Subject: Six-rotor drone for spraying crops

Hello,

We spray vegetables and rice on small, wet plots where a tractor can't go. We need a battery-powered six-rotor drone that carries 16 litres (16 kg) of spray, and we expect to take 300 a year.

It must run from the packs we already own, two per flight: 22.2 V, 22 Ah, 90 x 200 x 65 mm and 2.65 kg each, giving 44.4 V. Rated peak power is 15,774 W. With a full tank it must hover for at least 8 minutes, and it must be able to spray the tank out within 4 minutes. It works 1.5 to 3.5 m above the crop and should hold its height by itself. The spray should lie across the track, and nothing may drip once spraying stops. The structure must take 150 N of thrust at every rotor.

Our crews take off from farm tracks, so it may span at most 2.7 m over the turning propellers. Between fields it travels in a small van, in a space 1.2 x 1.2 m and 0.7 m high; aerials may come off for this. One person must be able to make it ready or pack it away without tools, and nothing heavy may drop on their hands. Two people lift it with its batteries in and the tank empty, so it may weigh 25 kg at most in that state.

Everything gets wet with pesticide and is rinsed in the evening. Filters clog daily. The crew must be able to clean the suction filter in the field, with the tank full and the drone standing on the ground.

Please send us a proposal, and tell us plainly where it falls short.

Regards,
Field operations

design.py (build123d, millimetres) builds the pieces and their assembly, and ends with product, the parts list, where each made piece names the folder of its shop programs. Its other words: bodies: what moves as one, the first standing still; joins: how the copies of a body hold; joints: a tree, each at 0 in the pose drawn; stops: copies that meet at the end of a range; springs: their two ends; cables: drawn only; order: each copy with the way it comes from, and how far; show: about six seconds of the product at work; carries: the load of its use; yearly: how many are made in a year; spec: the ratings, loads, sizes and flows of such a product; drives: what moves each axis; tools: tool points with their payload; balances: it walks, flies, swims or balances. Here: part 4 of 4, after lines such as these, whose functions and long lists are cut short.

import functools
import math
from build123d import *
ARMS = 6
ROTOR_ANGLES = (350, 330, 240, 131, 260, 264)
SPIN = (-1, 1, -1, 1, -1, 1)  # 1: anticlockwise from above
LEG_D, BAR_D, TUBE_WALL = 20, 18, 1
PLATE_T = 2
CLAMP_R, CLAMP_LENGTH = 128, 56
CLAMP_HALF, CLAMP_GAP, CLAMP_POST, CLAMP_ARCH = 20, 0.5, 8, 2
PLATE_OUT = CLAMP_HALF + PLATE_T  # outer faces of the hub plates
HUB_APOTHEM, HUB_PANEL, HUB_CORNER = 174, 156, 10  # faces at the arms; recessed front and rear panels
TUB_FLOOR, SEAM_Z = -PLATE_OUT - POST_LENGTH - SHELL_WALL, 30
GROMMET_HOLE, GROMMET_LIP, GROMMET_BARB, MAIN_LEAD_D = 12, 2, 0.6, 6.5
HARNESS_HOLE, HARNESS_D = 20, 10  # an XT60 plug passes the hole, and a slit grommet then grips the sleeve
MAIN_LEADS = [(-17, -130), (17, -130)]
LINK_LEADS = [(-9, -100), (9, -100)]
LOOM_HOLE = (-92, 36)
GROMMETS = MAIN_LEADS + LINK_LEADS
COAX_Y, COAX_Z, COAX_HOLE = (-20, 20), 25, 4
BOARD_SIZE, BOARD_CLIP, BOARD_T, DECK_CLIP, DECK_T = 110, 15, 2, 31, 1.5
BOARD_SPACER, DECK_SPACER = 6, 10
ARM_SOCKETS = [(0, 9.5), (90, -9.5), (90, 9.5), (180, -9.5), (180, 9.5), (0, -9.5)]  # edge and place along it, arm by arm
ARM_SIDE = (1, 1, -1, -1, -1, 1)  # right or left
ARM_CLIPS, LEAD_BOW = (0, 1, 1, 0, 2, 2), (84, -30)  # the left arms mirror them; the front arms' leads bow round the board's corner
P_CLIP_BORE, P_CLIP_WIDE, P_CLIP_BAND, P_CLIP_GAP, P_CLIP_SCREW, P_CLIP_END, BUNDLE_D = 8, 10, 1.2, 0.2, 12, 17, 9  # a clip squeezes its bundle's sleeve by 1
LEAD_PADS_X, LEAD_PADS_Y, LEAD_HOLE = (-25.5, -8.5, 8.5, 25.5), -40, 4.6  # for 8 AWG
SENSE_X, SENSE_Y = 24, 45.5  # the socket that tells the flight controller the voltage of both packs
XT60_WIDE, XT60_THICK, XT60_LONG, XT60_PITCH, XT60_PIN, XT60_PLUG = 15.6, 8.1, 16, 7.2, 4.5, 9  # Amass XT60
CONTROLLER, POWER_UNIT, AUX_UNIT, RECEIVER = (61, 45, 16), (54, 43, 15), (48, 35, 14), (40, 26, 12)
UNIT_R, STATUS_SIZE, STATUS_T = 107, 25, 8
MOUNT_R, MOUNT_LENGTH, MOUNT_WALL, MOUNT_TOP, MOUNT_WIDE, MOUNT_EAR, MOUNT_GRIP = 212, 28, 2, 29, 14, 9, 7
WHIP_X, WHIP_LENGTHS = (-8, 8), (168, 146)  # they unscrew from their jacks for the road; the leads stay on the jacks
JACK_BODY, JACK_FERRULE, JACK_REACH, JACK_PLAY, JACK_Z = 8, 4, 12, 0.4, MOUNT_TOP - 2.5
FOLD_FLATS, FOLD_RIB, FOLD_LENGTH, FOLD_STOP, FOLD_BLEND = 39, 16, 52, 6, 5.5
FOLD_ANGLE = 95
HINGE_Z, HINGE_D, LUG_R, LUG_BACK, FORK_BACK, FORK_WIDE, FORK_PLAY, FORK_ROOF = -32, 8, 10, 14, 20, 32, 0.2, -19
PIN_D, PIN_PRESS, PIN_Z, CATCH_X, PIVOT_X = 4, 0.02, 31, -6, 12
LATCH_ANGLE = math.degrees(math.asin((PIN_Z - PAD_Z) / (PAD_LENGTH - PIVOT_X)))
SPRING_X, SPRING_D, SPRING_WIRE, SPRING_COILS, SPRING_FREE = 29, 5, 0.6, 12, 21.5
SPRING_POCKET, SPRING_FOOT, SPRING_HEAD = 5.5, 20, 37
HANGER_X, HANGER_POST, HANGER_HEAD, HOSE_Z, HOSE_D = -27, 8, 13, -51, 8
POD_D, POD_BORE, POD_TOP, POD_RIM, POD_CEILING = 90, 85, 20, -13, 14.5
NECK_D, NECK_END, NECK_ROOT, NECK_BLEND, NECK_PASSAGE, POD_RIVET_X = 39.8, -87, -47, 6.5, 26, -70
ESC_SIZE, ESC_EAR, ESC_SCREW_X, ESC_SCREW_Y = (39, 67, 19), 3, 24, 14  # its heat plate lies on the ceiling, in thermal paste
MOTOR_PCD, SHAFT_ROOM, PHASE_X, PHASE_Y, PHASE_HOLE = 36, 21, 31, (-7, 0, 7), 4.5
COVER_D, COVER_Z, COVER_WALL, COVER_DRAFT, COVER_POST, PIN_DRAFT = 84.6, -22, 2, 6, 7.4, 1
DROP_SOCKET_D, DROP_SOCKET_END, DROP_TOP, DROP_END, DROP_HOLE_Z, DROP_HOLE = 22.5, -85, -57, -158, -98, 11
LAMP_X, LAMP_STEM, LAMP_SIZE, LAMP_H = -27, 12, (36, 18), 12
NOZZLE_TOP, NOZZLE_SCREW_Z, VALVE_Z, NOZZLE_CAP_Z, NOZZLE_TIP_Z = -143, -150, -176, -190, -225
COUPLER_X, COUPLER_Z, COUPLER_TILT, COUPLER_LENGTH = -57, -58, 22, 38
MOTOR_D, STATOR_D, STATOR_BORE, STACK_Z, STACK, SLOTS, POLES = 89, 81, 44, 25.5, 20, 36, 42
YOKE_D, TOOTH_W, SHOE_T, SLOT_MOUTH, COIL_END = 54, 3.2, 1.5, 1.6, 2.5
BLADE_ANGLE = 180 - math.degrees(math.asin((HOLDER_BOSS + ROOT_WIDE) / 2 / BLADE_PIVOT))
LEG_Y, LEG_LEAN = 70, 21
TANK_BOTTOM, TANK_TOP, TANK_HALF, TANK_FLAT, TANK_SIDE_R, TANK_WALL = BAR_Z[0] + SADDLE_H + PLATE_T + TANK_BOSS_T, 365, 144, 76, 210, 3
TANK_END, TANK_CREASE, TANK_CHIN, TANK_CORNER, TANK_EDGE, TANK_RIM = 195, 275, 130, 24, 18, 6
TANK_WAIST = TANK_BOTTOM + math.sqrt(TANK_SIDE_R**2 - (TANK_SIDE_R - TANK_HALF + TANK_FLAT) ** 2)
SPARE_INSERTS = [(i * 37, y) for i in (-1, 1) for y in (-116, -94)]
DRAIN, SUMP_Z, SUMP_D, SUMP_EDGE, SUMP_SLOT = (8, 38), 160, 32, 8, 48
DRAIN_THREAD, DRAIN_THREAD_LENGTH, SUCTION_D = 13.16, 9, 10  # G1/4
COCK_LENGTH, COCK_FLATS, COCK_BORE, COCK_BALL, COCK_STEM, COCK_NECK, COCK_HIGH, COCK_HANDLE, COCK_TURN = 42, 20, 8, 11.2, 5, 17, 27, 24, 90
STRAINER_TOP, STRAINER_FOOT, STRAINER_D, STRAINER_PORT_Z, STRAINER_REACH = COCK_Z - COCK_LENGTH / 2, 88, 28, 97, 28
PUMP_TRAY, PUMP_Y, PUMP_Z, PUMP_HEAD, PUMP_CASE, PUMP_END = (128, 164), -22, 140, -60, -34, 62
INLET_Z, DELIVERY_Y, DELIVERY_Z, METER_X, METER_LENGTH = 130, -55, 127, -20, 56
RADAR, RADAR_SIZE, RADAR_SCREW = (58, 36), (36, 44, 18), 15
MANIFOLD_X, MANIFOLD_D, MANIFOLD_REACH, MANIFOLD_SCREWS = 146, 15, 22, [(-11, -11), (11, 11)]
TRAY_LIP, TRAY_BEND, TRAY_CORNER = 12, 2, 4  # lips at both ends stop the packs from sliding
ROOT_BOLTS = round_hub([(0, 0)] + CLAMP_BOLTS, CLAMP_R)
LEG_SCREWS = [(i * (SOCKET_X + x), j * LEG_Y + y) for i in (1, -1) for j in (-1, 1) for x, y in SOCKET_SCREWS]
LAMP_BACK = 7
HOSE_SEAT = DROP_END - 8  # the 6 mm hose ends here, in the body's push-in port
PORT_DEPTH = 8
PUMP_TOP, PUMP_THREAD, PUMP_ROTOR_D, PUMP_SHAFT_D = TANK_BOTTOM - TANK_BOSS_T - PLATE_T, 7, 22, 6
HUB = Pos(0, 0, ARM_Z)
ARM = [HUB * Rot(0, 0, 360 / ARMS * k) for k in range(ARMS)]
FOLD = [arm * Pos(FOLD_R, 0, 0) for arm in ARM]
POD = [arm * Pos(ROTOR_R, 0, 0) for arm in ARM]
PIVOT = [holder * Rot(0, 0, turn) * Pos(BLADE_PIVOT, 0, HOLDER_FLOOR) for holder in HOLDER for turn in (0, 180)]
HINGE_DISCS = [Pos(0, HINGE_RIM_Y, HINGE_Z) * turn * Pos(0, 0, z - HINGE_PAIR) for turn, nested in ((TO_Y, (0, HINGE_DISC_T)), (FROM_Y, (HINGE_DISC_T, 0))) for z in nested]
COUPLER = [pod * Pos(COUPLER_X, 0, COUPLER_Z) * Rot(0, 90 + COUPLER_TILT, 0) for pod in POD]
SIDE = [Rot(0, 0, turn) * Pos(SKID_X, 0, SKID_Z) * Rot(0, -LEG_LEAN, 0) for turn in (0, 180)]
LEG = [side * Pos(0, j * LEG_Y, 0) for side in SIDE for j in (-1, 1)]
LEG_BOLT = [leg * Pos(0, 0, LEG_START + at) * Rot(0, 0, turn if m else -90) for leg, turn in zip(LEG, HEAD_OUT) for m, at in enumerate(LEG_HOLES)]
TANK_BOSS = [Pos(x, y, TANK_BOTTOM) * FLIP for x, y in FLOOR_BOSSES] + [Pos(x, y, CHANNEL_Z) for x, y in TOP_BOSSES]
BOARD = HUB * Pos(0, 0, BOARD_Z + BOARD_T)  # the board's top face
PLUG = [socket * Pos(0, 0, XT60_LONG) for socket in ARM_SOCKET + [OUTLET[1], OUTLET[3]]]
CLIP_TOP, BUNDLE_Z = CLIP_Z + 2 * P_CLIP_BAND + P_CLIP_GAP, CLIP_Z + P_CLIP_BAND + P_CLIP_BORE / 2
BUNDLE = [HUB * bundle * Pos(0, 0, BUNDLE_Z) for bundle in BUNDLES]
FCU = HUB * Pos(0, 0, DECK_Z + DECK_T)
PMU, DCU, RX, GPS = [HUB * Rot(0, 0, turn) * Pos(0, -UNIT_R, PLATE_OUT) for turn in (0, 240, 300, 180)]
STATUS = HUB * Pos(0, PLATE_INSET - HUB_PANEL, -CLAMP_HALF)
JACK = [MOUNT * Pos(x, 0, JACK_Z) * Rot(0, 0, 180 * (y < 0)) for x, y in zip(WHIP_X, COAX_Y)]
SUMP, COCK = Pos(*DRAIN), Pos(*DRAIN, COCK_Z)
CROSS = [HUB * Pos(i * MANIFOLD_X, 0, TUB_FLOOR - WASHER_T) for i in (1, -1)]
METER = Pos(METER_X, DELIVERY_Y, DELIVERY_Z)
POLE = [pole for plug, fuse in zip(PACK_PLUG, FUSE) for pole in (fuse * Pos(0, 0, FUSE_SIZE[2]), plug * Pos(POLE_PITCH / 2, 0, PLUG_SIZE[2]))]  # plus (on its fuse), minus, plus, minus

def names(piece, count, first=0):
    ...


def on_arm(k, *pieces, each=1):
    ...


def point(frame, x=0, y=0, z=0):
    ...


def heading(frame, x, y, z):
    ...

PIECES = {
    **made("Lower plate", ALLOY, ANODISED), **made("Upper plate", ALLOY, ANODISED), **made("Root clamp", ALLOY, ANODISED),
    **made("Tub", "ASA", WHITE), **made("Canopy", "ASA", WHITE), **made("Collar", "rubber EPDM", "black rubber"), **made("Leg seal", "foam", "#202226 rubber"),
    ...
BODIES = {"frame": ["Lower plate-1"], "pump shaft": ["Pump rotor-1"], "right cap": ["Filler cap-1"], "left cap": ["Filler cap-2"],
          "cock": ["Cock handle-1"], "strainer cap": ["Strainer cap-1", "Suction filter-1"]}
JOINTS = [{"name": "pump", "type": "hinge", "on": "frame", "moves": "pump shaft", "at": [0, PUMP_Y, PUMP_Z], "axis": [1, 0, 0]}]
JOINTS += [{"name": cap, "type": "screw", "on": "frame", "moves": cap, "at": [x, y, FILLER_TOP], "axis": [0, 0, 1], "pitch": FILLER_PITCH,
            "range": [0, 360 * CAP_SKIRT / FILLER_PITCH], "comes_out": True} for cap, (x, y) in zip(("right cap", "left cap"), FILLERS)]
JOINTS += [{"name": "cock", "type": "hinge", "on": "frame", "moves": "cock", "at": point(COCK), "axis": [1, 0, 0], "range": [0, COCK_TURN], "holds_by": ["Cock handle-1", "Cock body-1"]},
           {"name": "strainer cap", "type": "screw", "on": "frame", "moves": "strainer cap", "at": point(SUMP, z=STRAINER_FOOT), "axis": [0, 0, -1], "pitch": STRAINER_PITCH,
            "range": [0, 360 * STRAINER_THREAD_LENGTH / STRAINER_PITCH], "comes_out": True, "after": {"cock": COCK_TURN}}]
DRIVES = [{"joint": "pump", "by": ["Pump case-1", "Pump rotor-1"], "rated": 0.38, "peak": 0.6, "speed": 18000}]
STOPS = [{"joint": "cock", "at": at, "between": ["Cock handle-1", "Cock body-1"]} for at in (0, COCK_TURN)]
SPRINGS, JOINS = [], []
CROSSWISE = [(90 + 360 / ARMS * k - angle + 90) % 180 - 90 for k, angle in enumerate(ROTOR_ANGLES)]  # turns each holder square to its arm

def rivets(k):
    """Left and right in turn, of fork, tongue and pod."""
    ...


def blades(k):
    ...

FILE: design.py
for k in range(ARMS):
    n, fold, pod = k + 1, FOLD[k], POD[k]
    arm, latch, rotor = f"arm {n}", f"latch {n}", f"rotor {n}"
    BODIES[arm] = (on_arm(k, "Fold tongue", "Latch pin", "Rest pin", "Latch spring", "Outer tube", "Pod", "Speed controller", "Pod cover",
                          "Arm lamp", "Drop tube", "Nozzle body", "Nozzle cap", "Nozzle tip", "Nozzle screw", "Hose coupler", "Motor base", "Stator core", "Stator winding", "Bearing spacer")
                   + on_arm(k, "Friction washer", "Harness jaw", "Jaw screw", "Controller screw", "Bearing outer ring", each=2) + on_arm(k, "Cover screw", "Motor screw", each=4) + rivets(k)[2:])
    BODIES[latch] = on_arm(k, "Latch")
    BODIES[rotor] = (on_arm(k, "Motor bell", "Magnet ring", "Motor shaft", "Shaft spacer", "Circlip", "Blade holder", "Holder cap")
                     + on_arm(k, "Bearing inner ring", "Blade spindle", "Blade washer", "Blade screw", "Spring seat", "Blade spring", each=2) + on_arm(k, "Holder screw", "Blade shim", each=4))
    JOINTS += [
        {"name": f"fold {n}", "type": "hinge", "on": "frame", "moves": arm, "at": point(fold, z=HINGE_Z), "axis": heading(fold, 0, 1, 0), "range": [0, FOLD_ANGLE],
         "after": {latch: LATCH_ANGLE, rotor: CROSSWISE[k]}, "holds_by": on_arm(k, "Latch", "Catch pin")},
        {"name": latch, "type": "hinge", "on": arm, "moves": latch, "at": point(fold, PIVOT_X, 0, PIN_Z), "axis": heading(fold, 0, 1, 0), "range": [0, LATCH_ANGLE]},
        {"name": rotor, "type": "hinge", "on": arm, "moves": rotor, "at": point(pod, z=STACK_Z), "axis": [0, 0, 1]}]
    STOPS += [{"joint": f"fold {n}", "at": at, "between": on_arm(k, "Fold tongue", "Fold fork")} for at in (0, FOLD_ANGLE)]
    STOPS += [{"joint": latch, "at": at, "between": on_arm(k, "Latch", other)} for at, other in ((0, "Catch pin"), (LATCH_ANGLE, "Fold tongue"))]
    SPRINGS += [{"copy": f"Latch spring-{n}", "from": [arm, point(fold, SPRING_X, 0, SPRING_FOOT)], "to": [latch, point(fold, SPRING_X, 0, SPRING_HEAD)]}]
    # 108 KV gives 0.088 N m an ampere: 27 A for good, 59 A at peak; 4800 rpm at 44.4 V without a propeller
    DRIVES += [{"joint": rotor, "by": on_arm(k, "Stator core", "Magnet ring"), "rated": 2.4, "peak": 5.2, "speed": 28800}]
    for j, blade in enumerate(blades(k)):
        name = f"blade {n}{'ab'[j]}"
        BODIES[name] = [blade]
        JOINTS += [{"name": name, "type": "hinge", "on": rotor, "moves": name, "at": point(PIVOT[2 * k + j]), "axis": [0, 0, 1], "range": [-BLADE_ANGLE, BLADE_ANGLE],
                    "holds_by": [f"Blade shim-{4 * k + 2 * j + 2}", blade]}]
        STOPS += [{"joint": name, "at": way * BLADE_ANGLE, "between": [blade, f"Blade holder-{n}"]} for way in (-1, 1)]
    JOINS += [[*on_arm(k, a, b), how] for a, b, how in (
        ("Inner tube", "Fold fork", "glue"), ("Outer tube", "Fold tongue", "glue"), ("Outer tube", "Pod", "glue"), ("Drop tube", "Pod cover", "glue"), ("Arm lamp", "Pod cover", "glue"),
        ("Stator core", "Motor base", "glue"), ("Magnet ring", "Motor bell", "press"), ("Motor shaft", "Motor bell", "press"), ("Circlip", "Motor shaft", "snap"),
        ("Catch pin", "Fold fork", "press"), ("Latch pin", "Fold tongue", "press"), ("Rest pin", "Fold tongue", "press"),
        ("Harness guide", "Fold fork", "snap"), ("Collar", "Inner tube", "press"))]
    JOINS += [[spindle, f"Blade holder-{n}", "press"] for spindle in on_arm(k, "Blade spindle", each=2)]
    JOINS += [[washer, f"Fold tongue-{n}", "glue"] for washer in on_arm(k, "Friction washer", each=2)]
    # The bearings' seats are k5 and J7, drawn size on size; lip, spacer, pod and circlip locate them
    JOINS += [[ring, f"{seat}-{n}", "press"] for kind, seat in (("outer", "Motor base"), ("inner", "Motor shaft")) for ring in on_arm(k, f"Bearing {kind} ring", each=2)]

JOINS += [[nut, "Lower plate-1", "press"] for nut in names("Root nut", len(ROOT_BOLTS)) + names("Board nut", 4) + names("Clip standoff", ARMS)]
JOINS += [[insert, "Tank-1", "press"] for insert in names("Tank insert", len(SPARE_INSERTS))]  # knurled and melted in
JOINS += [[fitting, "Tank-1", "weld"] for fitting in ["Tank outlet-1"] + names("Filler neck", 2) + names("Tank boss", len(TANK_BOSS))]
JOINS += [[socket, "Power board-1", "solder"] for socket in names("Power socket", 10)]
JOINS += [[f"Power plug-{n + 1}", f"Power socket-{m}", "press"] for n, m in enumerate((1, 2, 3, 4, 5, 6, 8, 10))]  # their sprung contacts hold them
JOINS += [[f"Battery plug-{n}", f"Battery-{n}", "press"] for n in (1, 2)]  # their sprung contacts hold them
JOINS += [[f"Pack fuse-{n}", f"Battery plug-{n}", "glue"] for n in (1, 2)]  # its link is soldered to the plug's positive contact
JOINS += [[strap, held, "tie"] for strap in names("Battery strap", 2) for held in names("Battery", 2) + ["Battery tray-1"]]  # buckled, hook and loop
JOINS += [[unit + "-1", seat + "-1", "glue"] for unit, seat in (  # on double-sided damping tape, which isn't drawn
    ("Flight controller", "Board deck"), ("Power unit", "Upper plate"), ("Spray unit", "Upper plate"), ("Receiver", "Upper plate"), ("Status lamp", "Lower plate"))]
JOINS += [[mat, "Battery tray-1", "glue"] for mat in names("Battery mat", 2)] + [[seal, "Tub-1", "glue"] for seal in names("Leg seal", 4)]
JOINS += [["Whip mount-1", "Inner tube-4", "clamp"]]
TUB_GROMMETS, PLATE_GROMMETS = (names("Grommet", len(GROMMETS), n * len(GROMMETS)) + names("Loom grommet", 1, n) for n in (0, 1))
JOINS += [[ring, panel, "snap"] for panel, rings in (("Tub-1", TUB_GROMMETS), ("Lower plate-1", PLATE_GROMMETS)) for ring in rings]
JOINS += [[f"{piece}-{n + 1}", f"Skid-{n // 2 + 1}", how] for piece, how in (("Skid tee", "glue"), ("Skid sleeve", "press"), ("Skid plug", "press")) for n in range(4)]  # the sleeves are stretched on


# ---- Cables and hoses
# 44.4 V rail: two 6S packs in series, 120 A in a hover and 355 A for ten seconds at most. Each pack has one keyed anti-spark plug (200 A, 400 A for ten seconds),
#   a slow 300 A fuse on that plug, at which the positive lead starts,
#   and two 8 AWG silicone leads (200 C) to the power board; either pack goes on either plug, in either order.
#   Each outlet of the board has its fuse: 60 A an arm, 5 A a twelve-cell outlet, 3 A the six-cell pair.
#   Pulling both battery plugs isolates the craft; it has no stop button, and disarming from the handset stops the rotors.
#   Each speed controller (60 A, 80 A for ten seconds) takes 59 A at peak by an XT60 plug and two 12 AWG leads through its arm, and drives its motor by three phase leads
#   and its lamp (12 V) by a twin lead. The pump (3.4 A) hangs on a twelve-cell outlet. A divider on the board gives the flight controller the whole rail's voltage,
#   and by it the throttle is capped at 44.4 V a motor.
#   Each arm's leads are bonded into adhesive-lined sleeves where a P-clip grips them in the hub and two jaws in the tongue, so no pull reaches plug or controller.
#   Each arm's pair is twisted, to keep its field from the compass; it is drawn side by side
# 22.2 V rail: the packs' centre tap, 1 A, by a diode and a six-cell outlet to the power unit; the diode blocks the reverse voltage while only one pack is plugged in.
# 5 V rail: from the power unit, 3 A, by the CAN leads to the flight controller, and from there to satellite antenna, status lamp, receiver and spray unit.
#   The controller's outputs M1 to M6 reach the speed controllers by a twin lead each; the spray unit commands the pump and reads flow meter and radar.
#   The leads of pump, meter and radar unplug in the hub, and their plugs pass the loom's holes. Clear silicone seals the aerial leads and the status lens in the tub.
#   The receiver's two coaxial leads end in the SMA jacks of the whip mount.
# Liquid: sump, tank outlet, cock, 50 mesh strainer, 10 mm suction hose, pump, flow meter, 8 mm riser, manifold and cross, 8 mm arm hoses, couplers, 6 mm hoses, nozzles: 5 l/min at 3.5 bar.
RED, DARK, CLEAR, GREY = "#d8232f rubber", "black rubber", "#c9d3da plastic", "#8a8d92 rubber"
WORLD, OUT, IN, RISE, FALL, REAR, FRONT = Location(), (1, 0, 0), (-1, 0, 0), (0, 0, 1), (0, 0, -1), (0, 1, 0), (0, -1, 0)


def via(frame, at, way, body="frame"):
    return [body, point(frame, *at), heading(frame, *way)]


def cable(d, finish, *through):
    return {"d": d, "finish": finish, "through": list(through)}


def down_the_tank(side, y, clear):
    """Stations from the tank's shoulder down its right or left side, that far off its wall."""
    r, x = TANK_SIDE_R + clear, TANK_HALF - TANK_SIDE_R
    turns = [math.radians(a) for a in (0, 20, 40)]
    return [via(WORLD, (side * (x + r), y, TANK_TOP), FALL)] + [
        via(WORLD, (side * (x + r * math.cos(t)), y, TANK_WAIST - r * math.sin(t)), (-side * math.sin(t), 0, -math.cos(t))) for t in turns]


def in_clip(k, y=0, z=0):
    return [via(BUNDLE[k], (i * P_CLIP_WIDE / 2, y, z), OUT) for i in (-1, 1)]


def through_arm(k, lane, y, z):
    """Stations from arm k's clip to its speed controller, at y, z in the sleeves; the coil of radius lane holds 90 mm or more for the 53 that folding takes."""
    arm, step = f"arm {k + 1}", COIL_PITCH / 4
    coil = [Pos(COIL_START + step * (n + 1), 0, 0) * Rot(90 * n, 0, 0) for n in range(1, round(4 * COIL_TURNS))]
    bow = [via(HUB * Pos(ARM_SIDE[k] * LEAD_BOW[0], LEAD_BOW[1]), (y, 0, BUNDLE_Z + z), FRONT)] * (ARM_CLIPS[k] == 2)
    return [*bow, *in_clip(k, y, z), via(ARM[k], (CLAMP_R, lane, 0), OUT), *[via(ARM[k] * turn, (0, lane, 0), (COIL_PITCH / math.tau, 0, lane)) for turn in coil],
            *over_fold(k, y, z), via(POD[k], (NECK_ROOT, y, z), OUT, arm), via(POD[k], (-ESC_SIZE[0] / 2, 2 * y, z + 4), OUT, arm)]


def over_fold(k, y=0, z=0):
    """The run of the stiff sleeve: the tongue's jaws draw it out of the fork's guide and push it back, so that no lead can lie between the faces."""
    return [via(FOLD[k], (x, y, z), OUT, "frame" if x < 0 else f"arm {k + 1}") for x in (SHEATH[0], -FOLD_STOP, FOLD_STOP, SHEATH[1])]


SHEATH, LANE, COIL_START, COIL_PITCH, COIL_TURNS = (-70, 30), 11.5, 135, 48, 3.5
CABLES = []
for k, side in enumerate(ARM_SIDE):
    arm, pod = f"arm {k + 1}", POD[k]
    for finish, j in ((RED, 1), (DARK, -1)):
        CABLES += [cable(4, finish, via(PLUG[k], (j * XT60_PITCH / 2, 0, XT60_PLUG), RISE), *through_arm(k, side * LANE + 2 * j, 2 * j, -0.7))]
    edge, along = ARM_SOCKETS[k]
    CABLES += [cable(2, GREY, via(FCU * Rot(0, 0, edge), (CONTROLLER[edge == 90] / 2 - 2, 0.7 * along, CONTROLLER[2] / 2), OUT), via(PLUG[k], (0, DECK_SPACER, 0), (0, -0.3, 1)),
                     *through_arm(k, -side * LANE, 0, 2.3))]
    CABLES += [cable(BUNDLE_D, DARK, *in_clip(k)), cable(HARNESS_D, DARK, *over_fold(k))]
    CABLES += [cable(3, DARK, via(pod, (ESC_SIZE[0] / 2, y, 3), OUT, arm), via(pod, (PHASE_X, y, POD_CEILING), RISE, arm), via(pod, (PHASE_X, y, STACK_Z - COIL_END), RISE, arm)) for y in PHASE_Y]
    CABLES += [cable(1.5, GREY, via(pod, (LAMP_X, 0, COVER_Z + LAMP_BACK), RISE, arm), via(pod, (-ESC_SIZE[0] / 2, 0, 2), OUT, arm))]
    port = OUT if k == 0 else IN if k == 3 else REAR if k < 3 else FRONT
    start = [via(CROSS[side < 0], (port[0] * (MANIFOLD_REACH - PORT_DEPTH), port[1] * (MANIFOLD_REACH - PORT_DEPTH), -MANIFOLD_D / 2 - 1), port),
             via(CROSS[side < 0], (port[0] * MANIFOLD_REACH, port[1] * MANIFOLD_REACH, -MANIFOLD_D / 2 - 1), port)]
    if k % 3:
        start += [via(HUB, (side * (MANIFOLD_X + 11), port[1] * LEG_Y, HOSE_Z + 4), port)]
    CABLES += [cable(HOSE_D, CLEAR, *start, via(ARM[k], (280, 0, HOSE_Z - 2), OUT), via(FOLD[k], (HANGER_X, 0, HOSE_Z), OUT), via(FOLD[k], (80, 0, HOSE_Z + 2), (1, 0, 0.06), arm),
                     via(pod, (-160, 0, HOSE_Z + 12), OUT, arm), via(COUPLER[k], (0, 0, -COUPLER_LENGTH / 2), RISE, arm), via(COUPLER[k], (0, 0, PORT_DEPTH - COUPLER_LENGTH / 2), RISE, arm))]
    CABLES += [cable(6, CLEAR, via(COUPLER[k], (0, 0, COUPLER_LENGTH / 2 - PORT_DEPTH), RISE, arm), via(COUPLER[k], (0, 0, COUPLER_LENGTH / 2), RISE, arm),
                     via(pod, (-BAR_D / 2 + 0.5, 0, DROP_HOLE_Z), (1, 0, -1), arm), via(pod, (0, 0, DROP_HOLE_Z - 22), FALL, arm), via(pod, (0, 0, HOSE_SEAT), FALL, arm))]

for x, (hx, hy), pole, finish in zip(LEAD_PADS_X, (MAIN_LEADS[0], *LINK_LEADS, MAIN_LEADS[1]), POLE, (RED, DARK, RED, DARK)):
    CABLES += [cable(MAIN_LEAD_D, finish, via(BOARD, (x, LEAD_PADS_Y, 3.3), FRONT), via(BOARD, (x, -BOARD_SIZE / 2, 3.6), FRONT), via(HUB, (hx, hy + 24, 6), FRONT),
                     via(HUB, (hx, hy, -CLAMP_HALF), FALL), via(HUB, (hx, hy, TUB_FLOOR - GROMMET_LIP), FALL), via(pole, (0, 0, 0), FALL))]

OVER_PLATE = PLATE_OUT + 7
CABLES += [
    cable(3, RED, via(PLUG[7], (0, 0, XT60_PLUG), RISE), via(PMU, (14, POWER_UNIT[1] / 2 - 2, POWER_UNIT[2] / 2), FRONT)),  # twin lead
    cable(3, DARK, via(PMU, (-8, POWER_UNIT[1] / 2 - 2, POWER_UNIT[2] / 2), REAR), via(FCU, (-8, 2 - CONTROLLER[1] / 2, CONTROLLER[2] / 2), REAR)),
    cable(3, DARK, via(STATUS, (0, STATUS_T, 20), REAR), via(HUB, (0, -80, 14), REAR), via(FCU, (0, 2 - CONTROLLER[1] / 2, CONTROLLER[2] / 2), REAR)),
    cable(3, DARK, via(GPS, (0, 5, 10), REAR), via(FCU, (0, CONTROLLER[1] / 2 - 2, CONTROLLER[2] / 2), FRONT)),
    cable(3, DARK, via(DCU, (-14, AUX_UNIT[1] / 2 - 2, AUX_UNIT[2] / 2), REAR), via(HUB, (-30, 50, OVER_PLATE - 8), (1, 0, -0.5)), via(FCU, (-12, CONTROLLER[1] / 2 - 2, CONTROLLER[2] / 2), FRONT)),
    cable(3, DARK, via(RX, (0, RECEIVER[1] / 2 - 2, RECEIVER[2] / 2), REAR), via(HUB, (-35, -45, OVER_PLATE - 8), (1, 0, -0.5)), via(FCU, (-15, 2 - CONTROLLER[1] / 2, CONTROLLER[2] / 2), REAR)),
    cable(2, GREY, via(DCU, (-5, AUX_UNIT[1] / 2 - 2, AUX_UNIT[2] / 2), REAR), via(PLUG[6], (0, XT60_THICK / 2, XT60_PLUG / 2), FRONT)),  # the pump's command joins its lead
    cable(2, GREY, via(BOARD, (SENSE_X, SENSE_Y + 2, 3), REAR), via(BOARD, (SENSE_X, BOARD_SIZE / 2, 3), REAR), via(BOARD, (SENSE_X, BOARD_SIZE / 2 + 9, 11), RISE),
          via(FCU, (14, CONTROLLER[1] / 2 - 2, CONTROLLER[2] / 2), FRONT)),
    cable(HARNESS_D, DARK, via(HUB, (*LOOM_HOLE, GROMMET_LIP - CLAMP_HALF), FALL), via(HUB, (*LOOM_HOLE, TUB_FLOOR - GROMMET_LIP), FALL)),  # the loom's sleeve
]
for jack, y in zip(JACK, COAX_Y):
    CABLES += [cable(2, DARK, via(jack, (0, JACK_REACH, -JACK_BODY / 2), REAR), via(ARM[3], (HUB_APOTHEM + 7, y, COAX_Z), IN), via(ARM[3], (HUB_APOTHEM - 8, y, COAX_Z), IN),
                     via(RX, (y / 2, -RECEIVER[1] / 2, RECEIVER[2] / 2), REAR))]
UNDER_TRAY = PUMP_TOP - 12
for d, start, (dx, dy), y, ends in (
        (4, via(PLUG[6], (0, 0, XT60_PLUG), RISE), (0, -1.8), 8, [via(WORLD, (20, 8, PUMP_Z), OUT), via(WORLD, (PUMP_END - 14, PUMP_Y + 21, PUMP_Z), (1, -1, 0))]),
        (2.5, via(DCU, (5, AUX_UNIT[1] / 2 - 2, AUX_UNIT[2] / 2), REAR), (1.5, 1.7), 14,
         [via(WORLD, (-20, 14, 126), (1, 0, -0.6)), via(WORLD, (14, PUMP_Y, 110), FRONT), via(METER, (-METER_X + 14, 8.5, -8.5), (0, -1, 1))]),
        (2.5, via(DCU, (14, AUX_UNIT[1] / 2 - 2, AUX_UNIT[2] / 2), REAR), (-1.5, 1.7), 20, [via(WORLD, (RADAR[0] - RADAR_SIZE[0] / 2, 20, UNDER_TRAY), OUT)])):
    hole = (LOOM_HOLE[0] + dx, LOOM_HOLE[1] + dy)
    CABLES += [cable(d, DARK, start, via(HUB, (-62, y + 14, 16), (-0.3, 0, -1)), via(HUB, (*hole, -CLAMP_HALF), FALL), via(HUB, (*hole, TUB_FLOOR - GROMMET_LIP), FALL),
                     *down_the_tank(-1, y, 3), via(WORLD, (-PUMP_TRAY[0] / 2, y, UNDER_TRAY), (1, 0, -0.4)), *ends)]

RISER_Y = -8
CABLES += [
    cable(SUCTION_D, "#9aa7b0 plastic", via(SUMP, (PORT_DEPTH - STRAINER_REACH, 0, STRAINER_PORT_Z), IN), via(WORLD, (PUMP_HEAD, DRAIN[1], STRAINER_PORT_Z), IN),
          via(WORLD, (PUMP_HEAD - 34, (DRAIN[1] + PUMP_Y) / 2, (STRAINER_PORT_Z + INLET_Z) / 2), (0, PUMP_Y - DRAIN[1], INLET_Z - STRAINER_PORT_Z)),
          via(WORLD, (PUMP_HEAD, PUMP_Y, INLET_Z), OUT), via(WORLD, (PUMP_HEAD + PORT_DEPTH, PUMP_Y, INLET_Z), OUT)),
    cable(HOSE_D, DARK, via(CROSS[0], (0, 0, PORT_DEPTH - MANIFOLD_REACH - MANIFOLD_D / 2 - 1), FALL), via(CROSS[0], (0, 0, -MANIFOLD_REACH - MANIFOLD_D / 2 - 1), FALL),
          *down_the_tank(1, RISER_Y, 8), via(WORLD, (PUMP_END + 14, PUMP_Y - 16, PUMP_Z), (-0.5, -1, -0.8)), via(METER, (METER_LENGTH, 0, 0), IN), via(METER, (METER_LENGTH - PORT_DEPTH, 0, 0), IN)),
    cable(HOSE_D, CLEAR, via(CROSS[0], (PORT_DEPTH - MANIFOLD_REACH, 0, -MANIFOLD_D / 2 - 1), IN), via(CROSS[1], (MANIFOLD_REACH - PORT_DEPTH, 0, -MANIFOLD_D / 2 - 1), IN)),
]


# ---- Order of assembly
def put(copies, way=None, travel=30, frame=WORLD):
    copies = [copies] if isinstance(copies, str) else copies
    return {"put": copies, "from": heading(frame, *way), "travel": travel} if way else {"put": copies}


def group(name, steps, way, travel, frame=WORLD):
    return [{"group": name, "steps": steps}, put("@" + name, way, travel, frame)]


def motor_steps(k):
    """The shaft is pressed in with the lower inner ring on an anvil, so that the force passes by the balls."""
    lower, upper = zip(*(on_arm(k, f"Bearing {kind} ring", each=2) for kind in ("outer", "inner")))
    bell = [put(on_arm(k, "Motor bell")), put(on_arm(k, "Motor shaft"), RISE, 45), put(on_arm(k, "Magnet ring"), FALL)]
    return [put(on_arm(k, "Motor base")), put(list(upper), FALL), put(on_arm(k, "Bearing spacer"), FALL), put(on_arm(k, "Shaft spacer"), FALL), put(list(lower), FALL),
            put(on_arm(k, "Stator core", "Stator winding"), RISE), *group(f"bell {k + 1}", bell, RISE, 40), put(on_arm(k, "Circlip"), FALL, 10)]


def arm_steps(k):
    one, fold, pins = functools.partial(on_arm, k), FOLD[k], rivets(k)
    washers, discs, jaw_screws = one("Friction washer", each=2), one("Hinge spring", each=len(HINGE_DISCS)), one("Jaw screw", each=2)
    nozzle = [put(one("Pod cover")), put(one("Arm lamp"), FALL), put(one("Drop tube"), FALL, 40), put(one("Nozzle body", "Nozzle cap", "Nozzle tip"), FALL), put(one("Nozzle screw"), IN, 15, fold)]
    outer = [put(one("Pod")), *group(f"motor {k + 1}", motor_steps(k), RISE, 20), put(one("Motor screw", each=4), FALL, 50), put(one("Speed controller"), FALL, 40),
             put(one("Controller screw", each=2), FALL, 40), put(one("Outer tube"), IN, 50, fold), put(one("Fold tongue"), IN, 60, fold),
             put(pins[2::2] + washers[:1], FRONT, 15, fold), put(pins[3::2] + washers[1:] + one("Rest pin"), REAR, 25, fold),
             put(one("Harness jaw", each=2), IN, 25, fold), put(jaw_screws[0], FRONT, 15, fold), put(jaw_screws[1], REAR, 15, fold),
             *group(f"sprayer {k + 1}", nozzle, FALL, 20), put(one("Cover screw", each=4), FALL)]
    return [put(one("Fold fork"), OUT, 60, fold), put(pins[0], FRONT, 15, fold), put([pins[1]] + one("Catch pin"), REAR, 25, fold), put(one("Hose hanger"), FALL, 15), put(one("Hanger bolt"), FALL, 45),
            put(one("Harness guide"), OUT, 25, fold), *group(f"outer arm {k + 1}", outer, OUT, 40, fold), put(one("Brake plate"), FALL, 25),
            *[put(copy, REAR, 15, fold) for copy in one("Hinge bush") + discs], put(one("Hinge bolt"), REAR, 60, fold),
            put(one("Hinge washer"), FRONT, 15, fold), put(one("Hinge nut"), FRONT, 15, fold), put(one("Latch spring"), RISE), put(one("Latch"), RISE), put(one("Latch pin"), REAR, 25, fold)]


def bolt_steps(n, m, bar=()):
    """Bolt m of leg n, from the foot up, and the bolt beside it in a crossbar's end."""
    return [put([f"Leg {piece}-{4 * n + m + 1}"] + [f"Bar {piece}-{tee}" for tee in bar], way, travel, LEG_BOLT[4 * n + m]) for piece, way, travel in (("bolt", REAR, 32), ("nut", FRONT, 8))]


def trestle_steps(bar, legs):
    """An upper crossbar with its two legs and their sockets, bolted up on the bench, where the tank's horns aren't in the driver's way."""
    steps = [put(f"Upper bar-{bar}")]
    for n in legs:
        tee = 2 * n + 2
        steps += [put(f"Left tee-{tee}", FRONT, 14, LEG[n]), put(f"Leg-{n + 1}", REAR, 25, LEG[n]), put(f"Right tee-{tee}", REAR, 14, LEG[n]), *bolt_steps(n, 2, [tee]),
                  put(f"Leg socket-{n + 1}", RISE, 50, LEG[n]), *bolt_steps(n, 3)]
    return steps


def holder_steps(k):
    return [put(on_arm(k, "Blade holder")), put(on_arm(k, "Blade spindle", each=2), FALL, 20)]


TUB_STEPS = [put("Tub-1"), put(TUB_GROMMETS, FALL), put(names("Leg seal", 4), RISE, 80)]
FLOOR_STEPS = [
    put("Lower plate-1"), put(names("Root nut", len(ROOT_BOLTS)) + names("Board nut", 4) + names("Clip standoff", ARMS) + names("Tub post", 8), FALL), put(names("Tub screw", 8), RISE),
    put(PLATE_GROMMETS, FALL), put("Status lamp-1", RISE), *group("tub", TUB_STEPS, FALL, 90), put(names("Cover washer", 8), FALL), put(["Manifold-1", "Hose cross-1"], FALL),
    put(names("Tub screw", 4, 8) + names("Manifold screw", 4), FALL, 40)]
BOARD_STEPS = [put("Power board-1"), put(names("Power socket", 10), RISE)]
TOP_STEPS = [put("Upper plate-1"), put(names("Canopy post", 4) + ["Satellite antenna-1", "Power unit-1", "Spray unit-1", "Receiver-1"], RISE), put(names("Canopy screw", 4) + ["Antenna screw-1"], FALL)]
TRAY_STEPS = [put("Pump tray-1"), put(["Pump case-1", "Pump rotor-1"], FALL), put("Radar-1", FALL), put(names("Pump screw", 4) + names("Radar screw", 2), RISE), put("Flow meter-1", OUT, 100)]
MOUNT_STEPS = [put("Whip mount-1"), *[{"put": [jack], "path": [[0, 0, JACK_BODY / 2 - JACK_Z], [-math.copysign(MOUNT_LENGTH, x), 0, 0]]} for jack, x in zip(names("Aerial jack", 2), WHIP_X)],
               put(names("Jack nut", 2), RISE)]
ORDER = [
    put("Tank-1"), put(names("Tank insert", 4) + ["Tank outlet-1"], FALL), put(names("Filler neck", 2), RISE),
    *[put([f"Tank boss-{n + 1}", f"Boss insert-{n + 1}"], RISE, 30, seat) for n, seat in enumerate(TANK_BOSS)],
    *group("pump", TRAY_STEPS, FALL, 70), put(["Cock body-1", "Cock handle-1"], FALL, 50), put(["Strainer body-1", "Strainer cap-1", "Suction filter-1"], FALL),
    put(names("Saddle", 4, 8), FALL, 50),
    {"put": ["Lower bar-1"], "path": [[0, 0, -9], [0, -80, 0]]}, put("Lower bar-2", FALL, 70),
    put(names("Saddle", 4), FALL, 50), put(names("Tank washer", 4), FALL, 50), put(names("Tank screw", 4), FALL, 60), put(names("Saddle", 4, 4), RISE),
    *group("front trestle", trestle_steps(1, (0, 3)), RISE, 400), *group("rear trestle", trestle_steps(2, (1, 2)), RISE, 400),
    put(names("Saddle", 4, 12), RISE), put("Battery tray-1", RISE, 25), put(names("Tank screw", 4, 4), RISE, 50), put(names("Filler cap", 2) + names("Battery mat", 2), RISE)]
for n, leg in enumerate(LEG):
    ORDER += [put(f"Left tee-{2 * n + 1}", FRONT, 14, leg), put(f"Right tee-{2 * n + 1}", REAR, 14, leg), *bolt_steps(n, 1, [2 * n + 1])]
for n, side in enumerate(SIDE):
    skid = [put(f"Skid-{n + 1}"), *[put(f"{piece}-{2 * n + j + 1}", way, 220, side) for piece in ("Skid tee", "Skid sleeve", "Skid plug") for j, way in enumerate((FRONT, REAR))]]
    ORDER += group(f"skid {n + 1}", skid, FALL, 40, side) + bolt_steps(2 * n, 0) + bolt_steps(2 * n + 1, 0)
ORDER += [
    *group("hub floor", FLOOR_STEPS, RISE, 60), put(names("Socket screw", len(LEG_SCREWS)), RISE, 60),
    put(names("Board spacer", 4), RISE, 60), *group("board", BOARD_STEPS, RISE, 60), *[put(f"Power plug-{n + 1}", RISE, 12, plug) for n, plug in enumerate(PLUG)],
    *[put(names(piece, ARMS), RISE, 60) for piece in ("Lead clip", "Clip washer", "Clip screw")],
    put(names("Deck spacer", 4), RISE, 60), put("Board deck-1", RISE, 60), put(names("Board screw", 4) + ["Flight controller-1"], RISE, 60),
    put(names("Root clamp", ARMS), RISE, 60), *[put(f"Inner tube-{k + 1}", OUT, 90, ARM[k]) for k in range(ARMS)], put(names("Root clamp", ARMS, ARMS), RISE, 60),
    *group("top", TOP_STEPS, RISE, 40), put(names("Root bolt", len(ROOT_BOLTS)), RISE, 60), *[put(f"Collar-{k + 1}", OUT, 260, ARM[k]) for k in range(ARMS)],
    *group("whip mount", MOUNT_STEPS, OUT, 230, ARM[3]), put("Mount screw-1", RISE), put("Mount nut-1", FALL), put(["Long whip-1", "Short whip-1"], RISE),
    *[step for k in range(ARMS) for step in arm_steps(k)],
    {"put": names("Hose coupler", ARMS), "from": FALL, "travel": 30}, put("Canopy-1", RISE, 50), put(names("Cover washer", 4, 8), RISE), put(names("Canopy screw", 4, 4), RISE),
    *[step for k in range(ARMS) for step in group(f"holder {k + 1}", holder_steps(k), RISE, 30)], put(names("Blade shim", 4 * ARMS)[0::2], RISE),
    put(names("Left blade", ARMS) + names("Right blade", ARMS), RISE), put(names("Blade shim", 4 * ARMS)[1::2], RISE),
    put(names("Spring seat", 2 * ARMS), RISE), put(names("Blade spring", 2 * ARMS), RISE), put(names("Holder cap", ARMS), RISE), put(names("Blade washer", 2 * ARMS), RISE),
    put(names("Holder screw", 4 * ARMS) + names("Blade screw", 2 * ARMS), RISE),
    {"put": names("Battery", 2), "path": [[0, 0, TRAY_LIP - PLATE_T], [0, 330, 0]]}, {"put": names("Battery strap", 2), "in_place": "threaded"},
    *[step for n in (1, 2) for step in group(f"pack plug {n}", [put(f"Battery plug-{n}"), put(f"Pack fuse-{n}", FRONT)], RISE, 20)]]


def each(joint, values):
    return {f"{joint} {k + 1}": value for k, value in enumerate(values)}


STOWED = {f"blade {k + 1}{'ab'[j]}": math.copysign(90, math.sin(math.radians(ROTOR_ANGLES[k] + CROSSWISE[k] + 180 * j - 360 / ARMS * k))) for k in range(ARMS) for j in (0, 1)}

SHOW = [
    {"light": True, "seconds": 0.2},
    {"move": {**each("rotor", [1800 * way + turn for way, turn in zip(SPIN, CROSSWISE)]), "pump": 2160}, "seconds": 2.6, "steady": True},
    {"move": {**STOWED, **each("latch", [LATCH_ANGLE] * ARMS), "cock": COCK_TURN}, "seconds": 0.7},
    *[{"move": {**each("fold", [fold] * ARMS), **each("latch", [latch] * ARMS)}, "seconds": seconds}
      for fold, latch, seconds in ((10, LATCH_ANGLE, 0.2), (FOLD_ANGLE, 0, 1), (10, 0, 0.9), (3, LATCH_ANGLE, 0.15), (0, LATCH_ANGLE, 0.1), (0, 0, 0.1))],
    {"move": dict.fromkeys([*STOWED, "cock"], 0), "seconds": 0.5}]

THRUST = 150  # newtons, each rotor at peak
product = {
    "name": "Six-rotor crop spraying drone",
    "yearly": 300,
    "pieces": PIECES,
    "bodies": BODIES,
    "joins": JOINS,
    "joints": JOINTS,
    "stops": STOPS,
    "springs": SPRINGS,
    "drives": DRIVES,
    "tools": [{"on": "Tank-1", "at": [0, 0, TANK_CREASE], "payload_kg": 16}],
    "balances": True,  # it flies
    "cables": CABLES,
    "order": ORDER,
    "show": SHOW,
    "carries": [{"on": ["Tank-1"], "newtons": 157}],
    "spec": {
        "grams": 21500,
        "volts": 44.4, "watts": 15774,
        "flows": [{"of": "water", "bar": 0.03, "in": [0, 0, TANK_CREASE], "out": point(SUMP, PORT_DEPTH / 2 - STRAINER_REACH, 0, STRAINER_PORT_Z), "bore": 6,
                   "open": {"cock": 0}, "shut": {"cock": COCK_TURN}},
                  {"of": "water", "bar": 3.5, "in": point(POD[0], z=HOSE_SEAT + 2), "out": point(POD[0], z=NOZZLE_TIP_Z + 2.5), "bore": 1}],
        "loads": [{"on": "Pod-1", "newtons": THRUST, "way": [0, 0, 1], "at": point(POD[0], z=POD_TOP)}],
    },
}
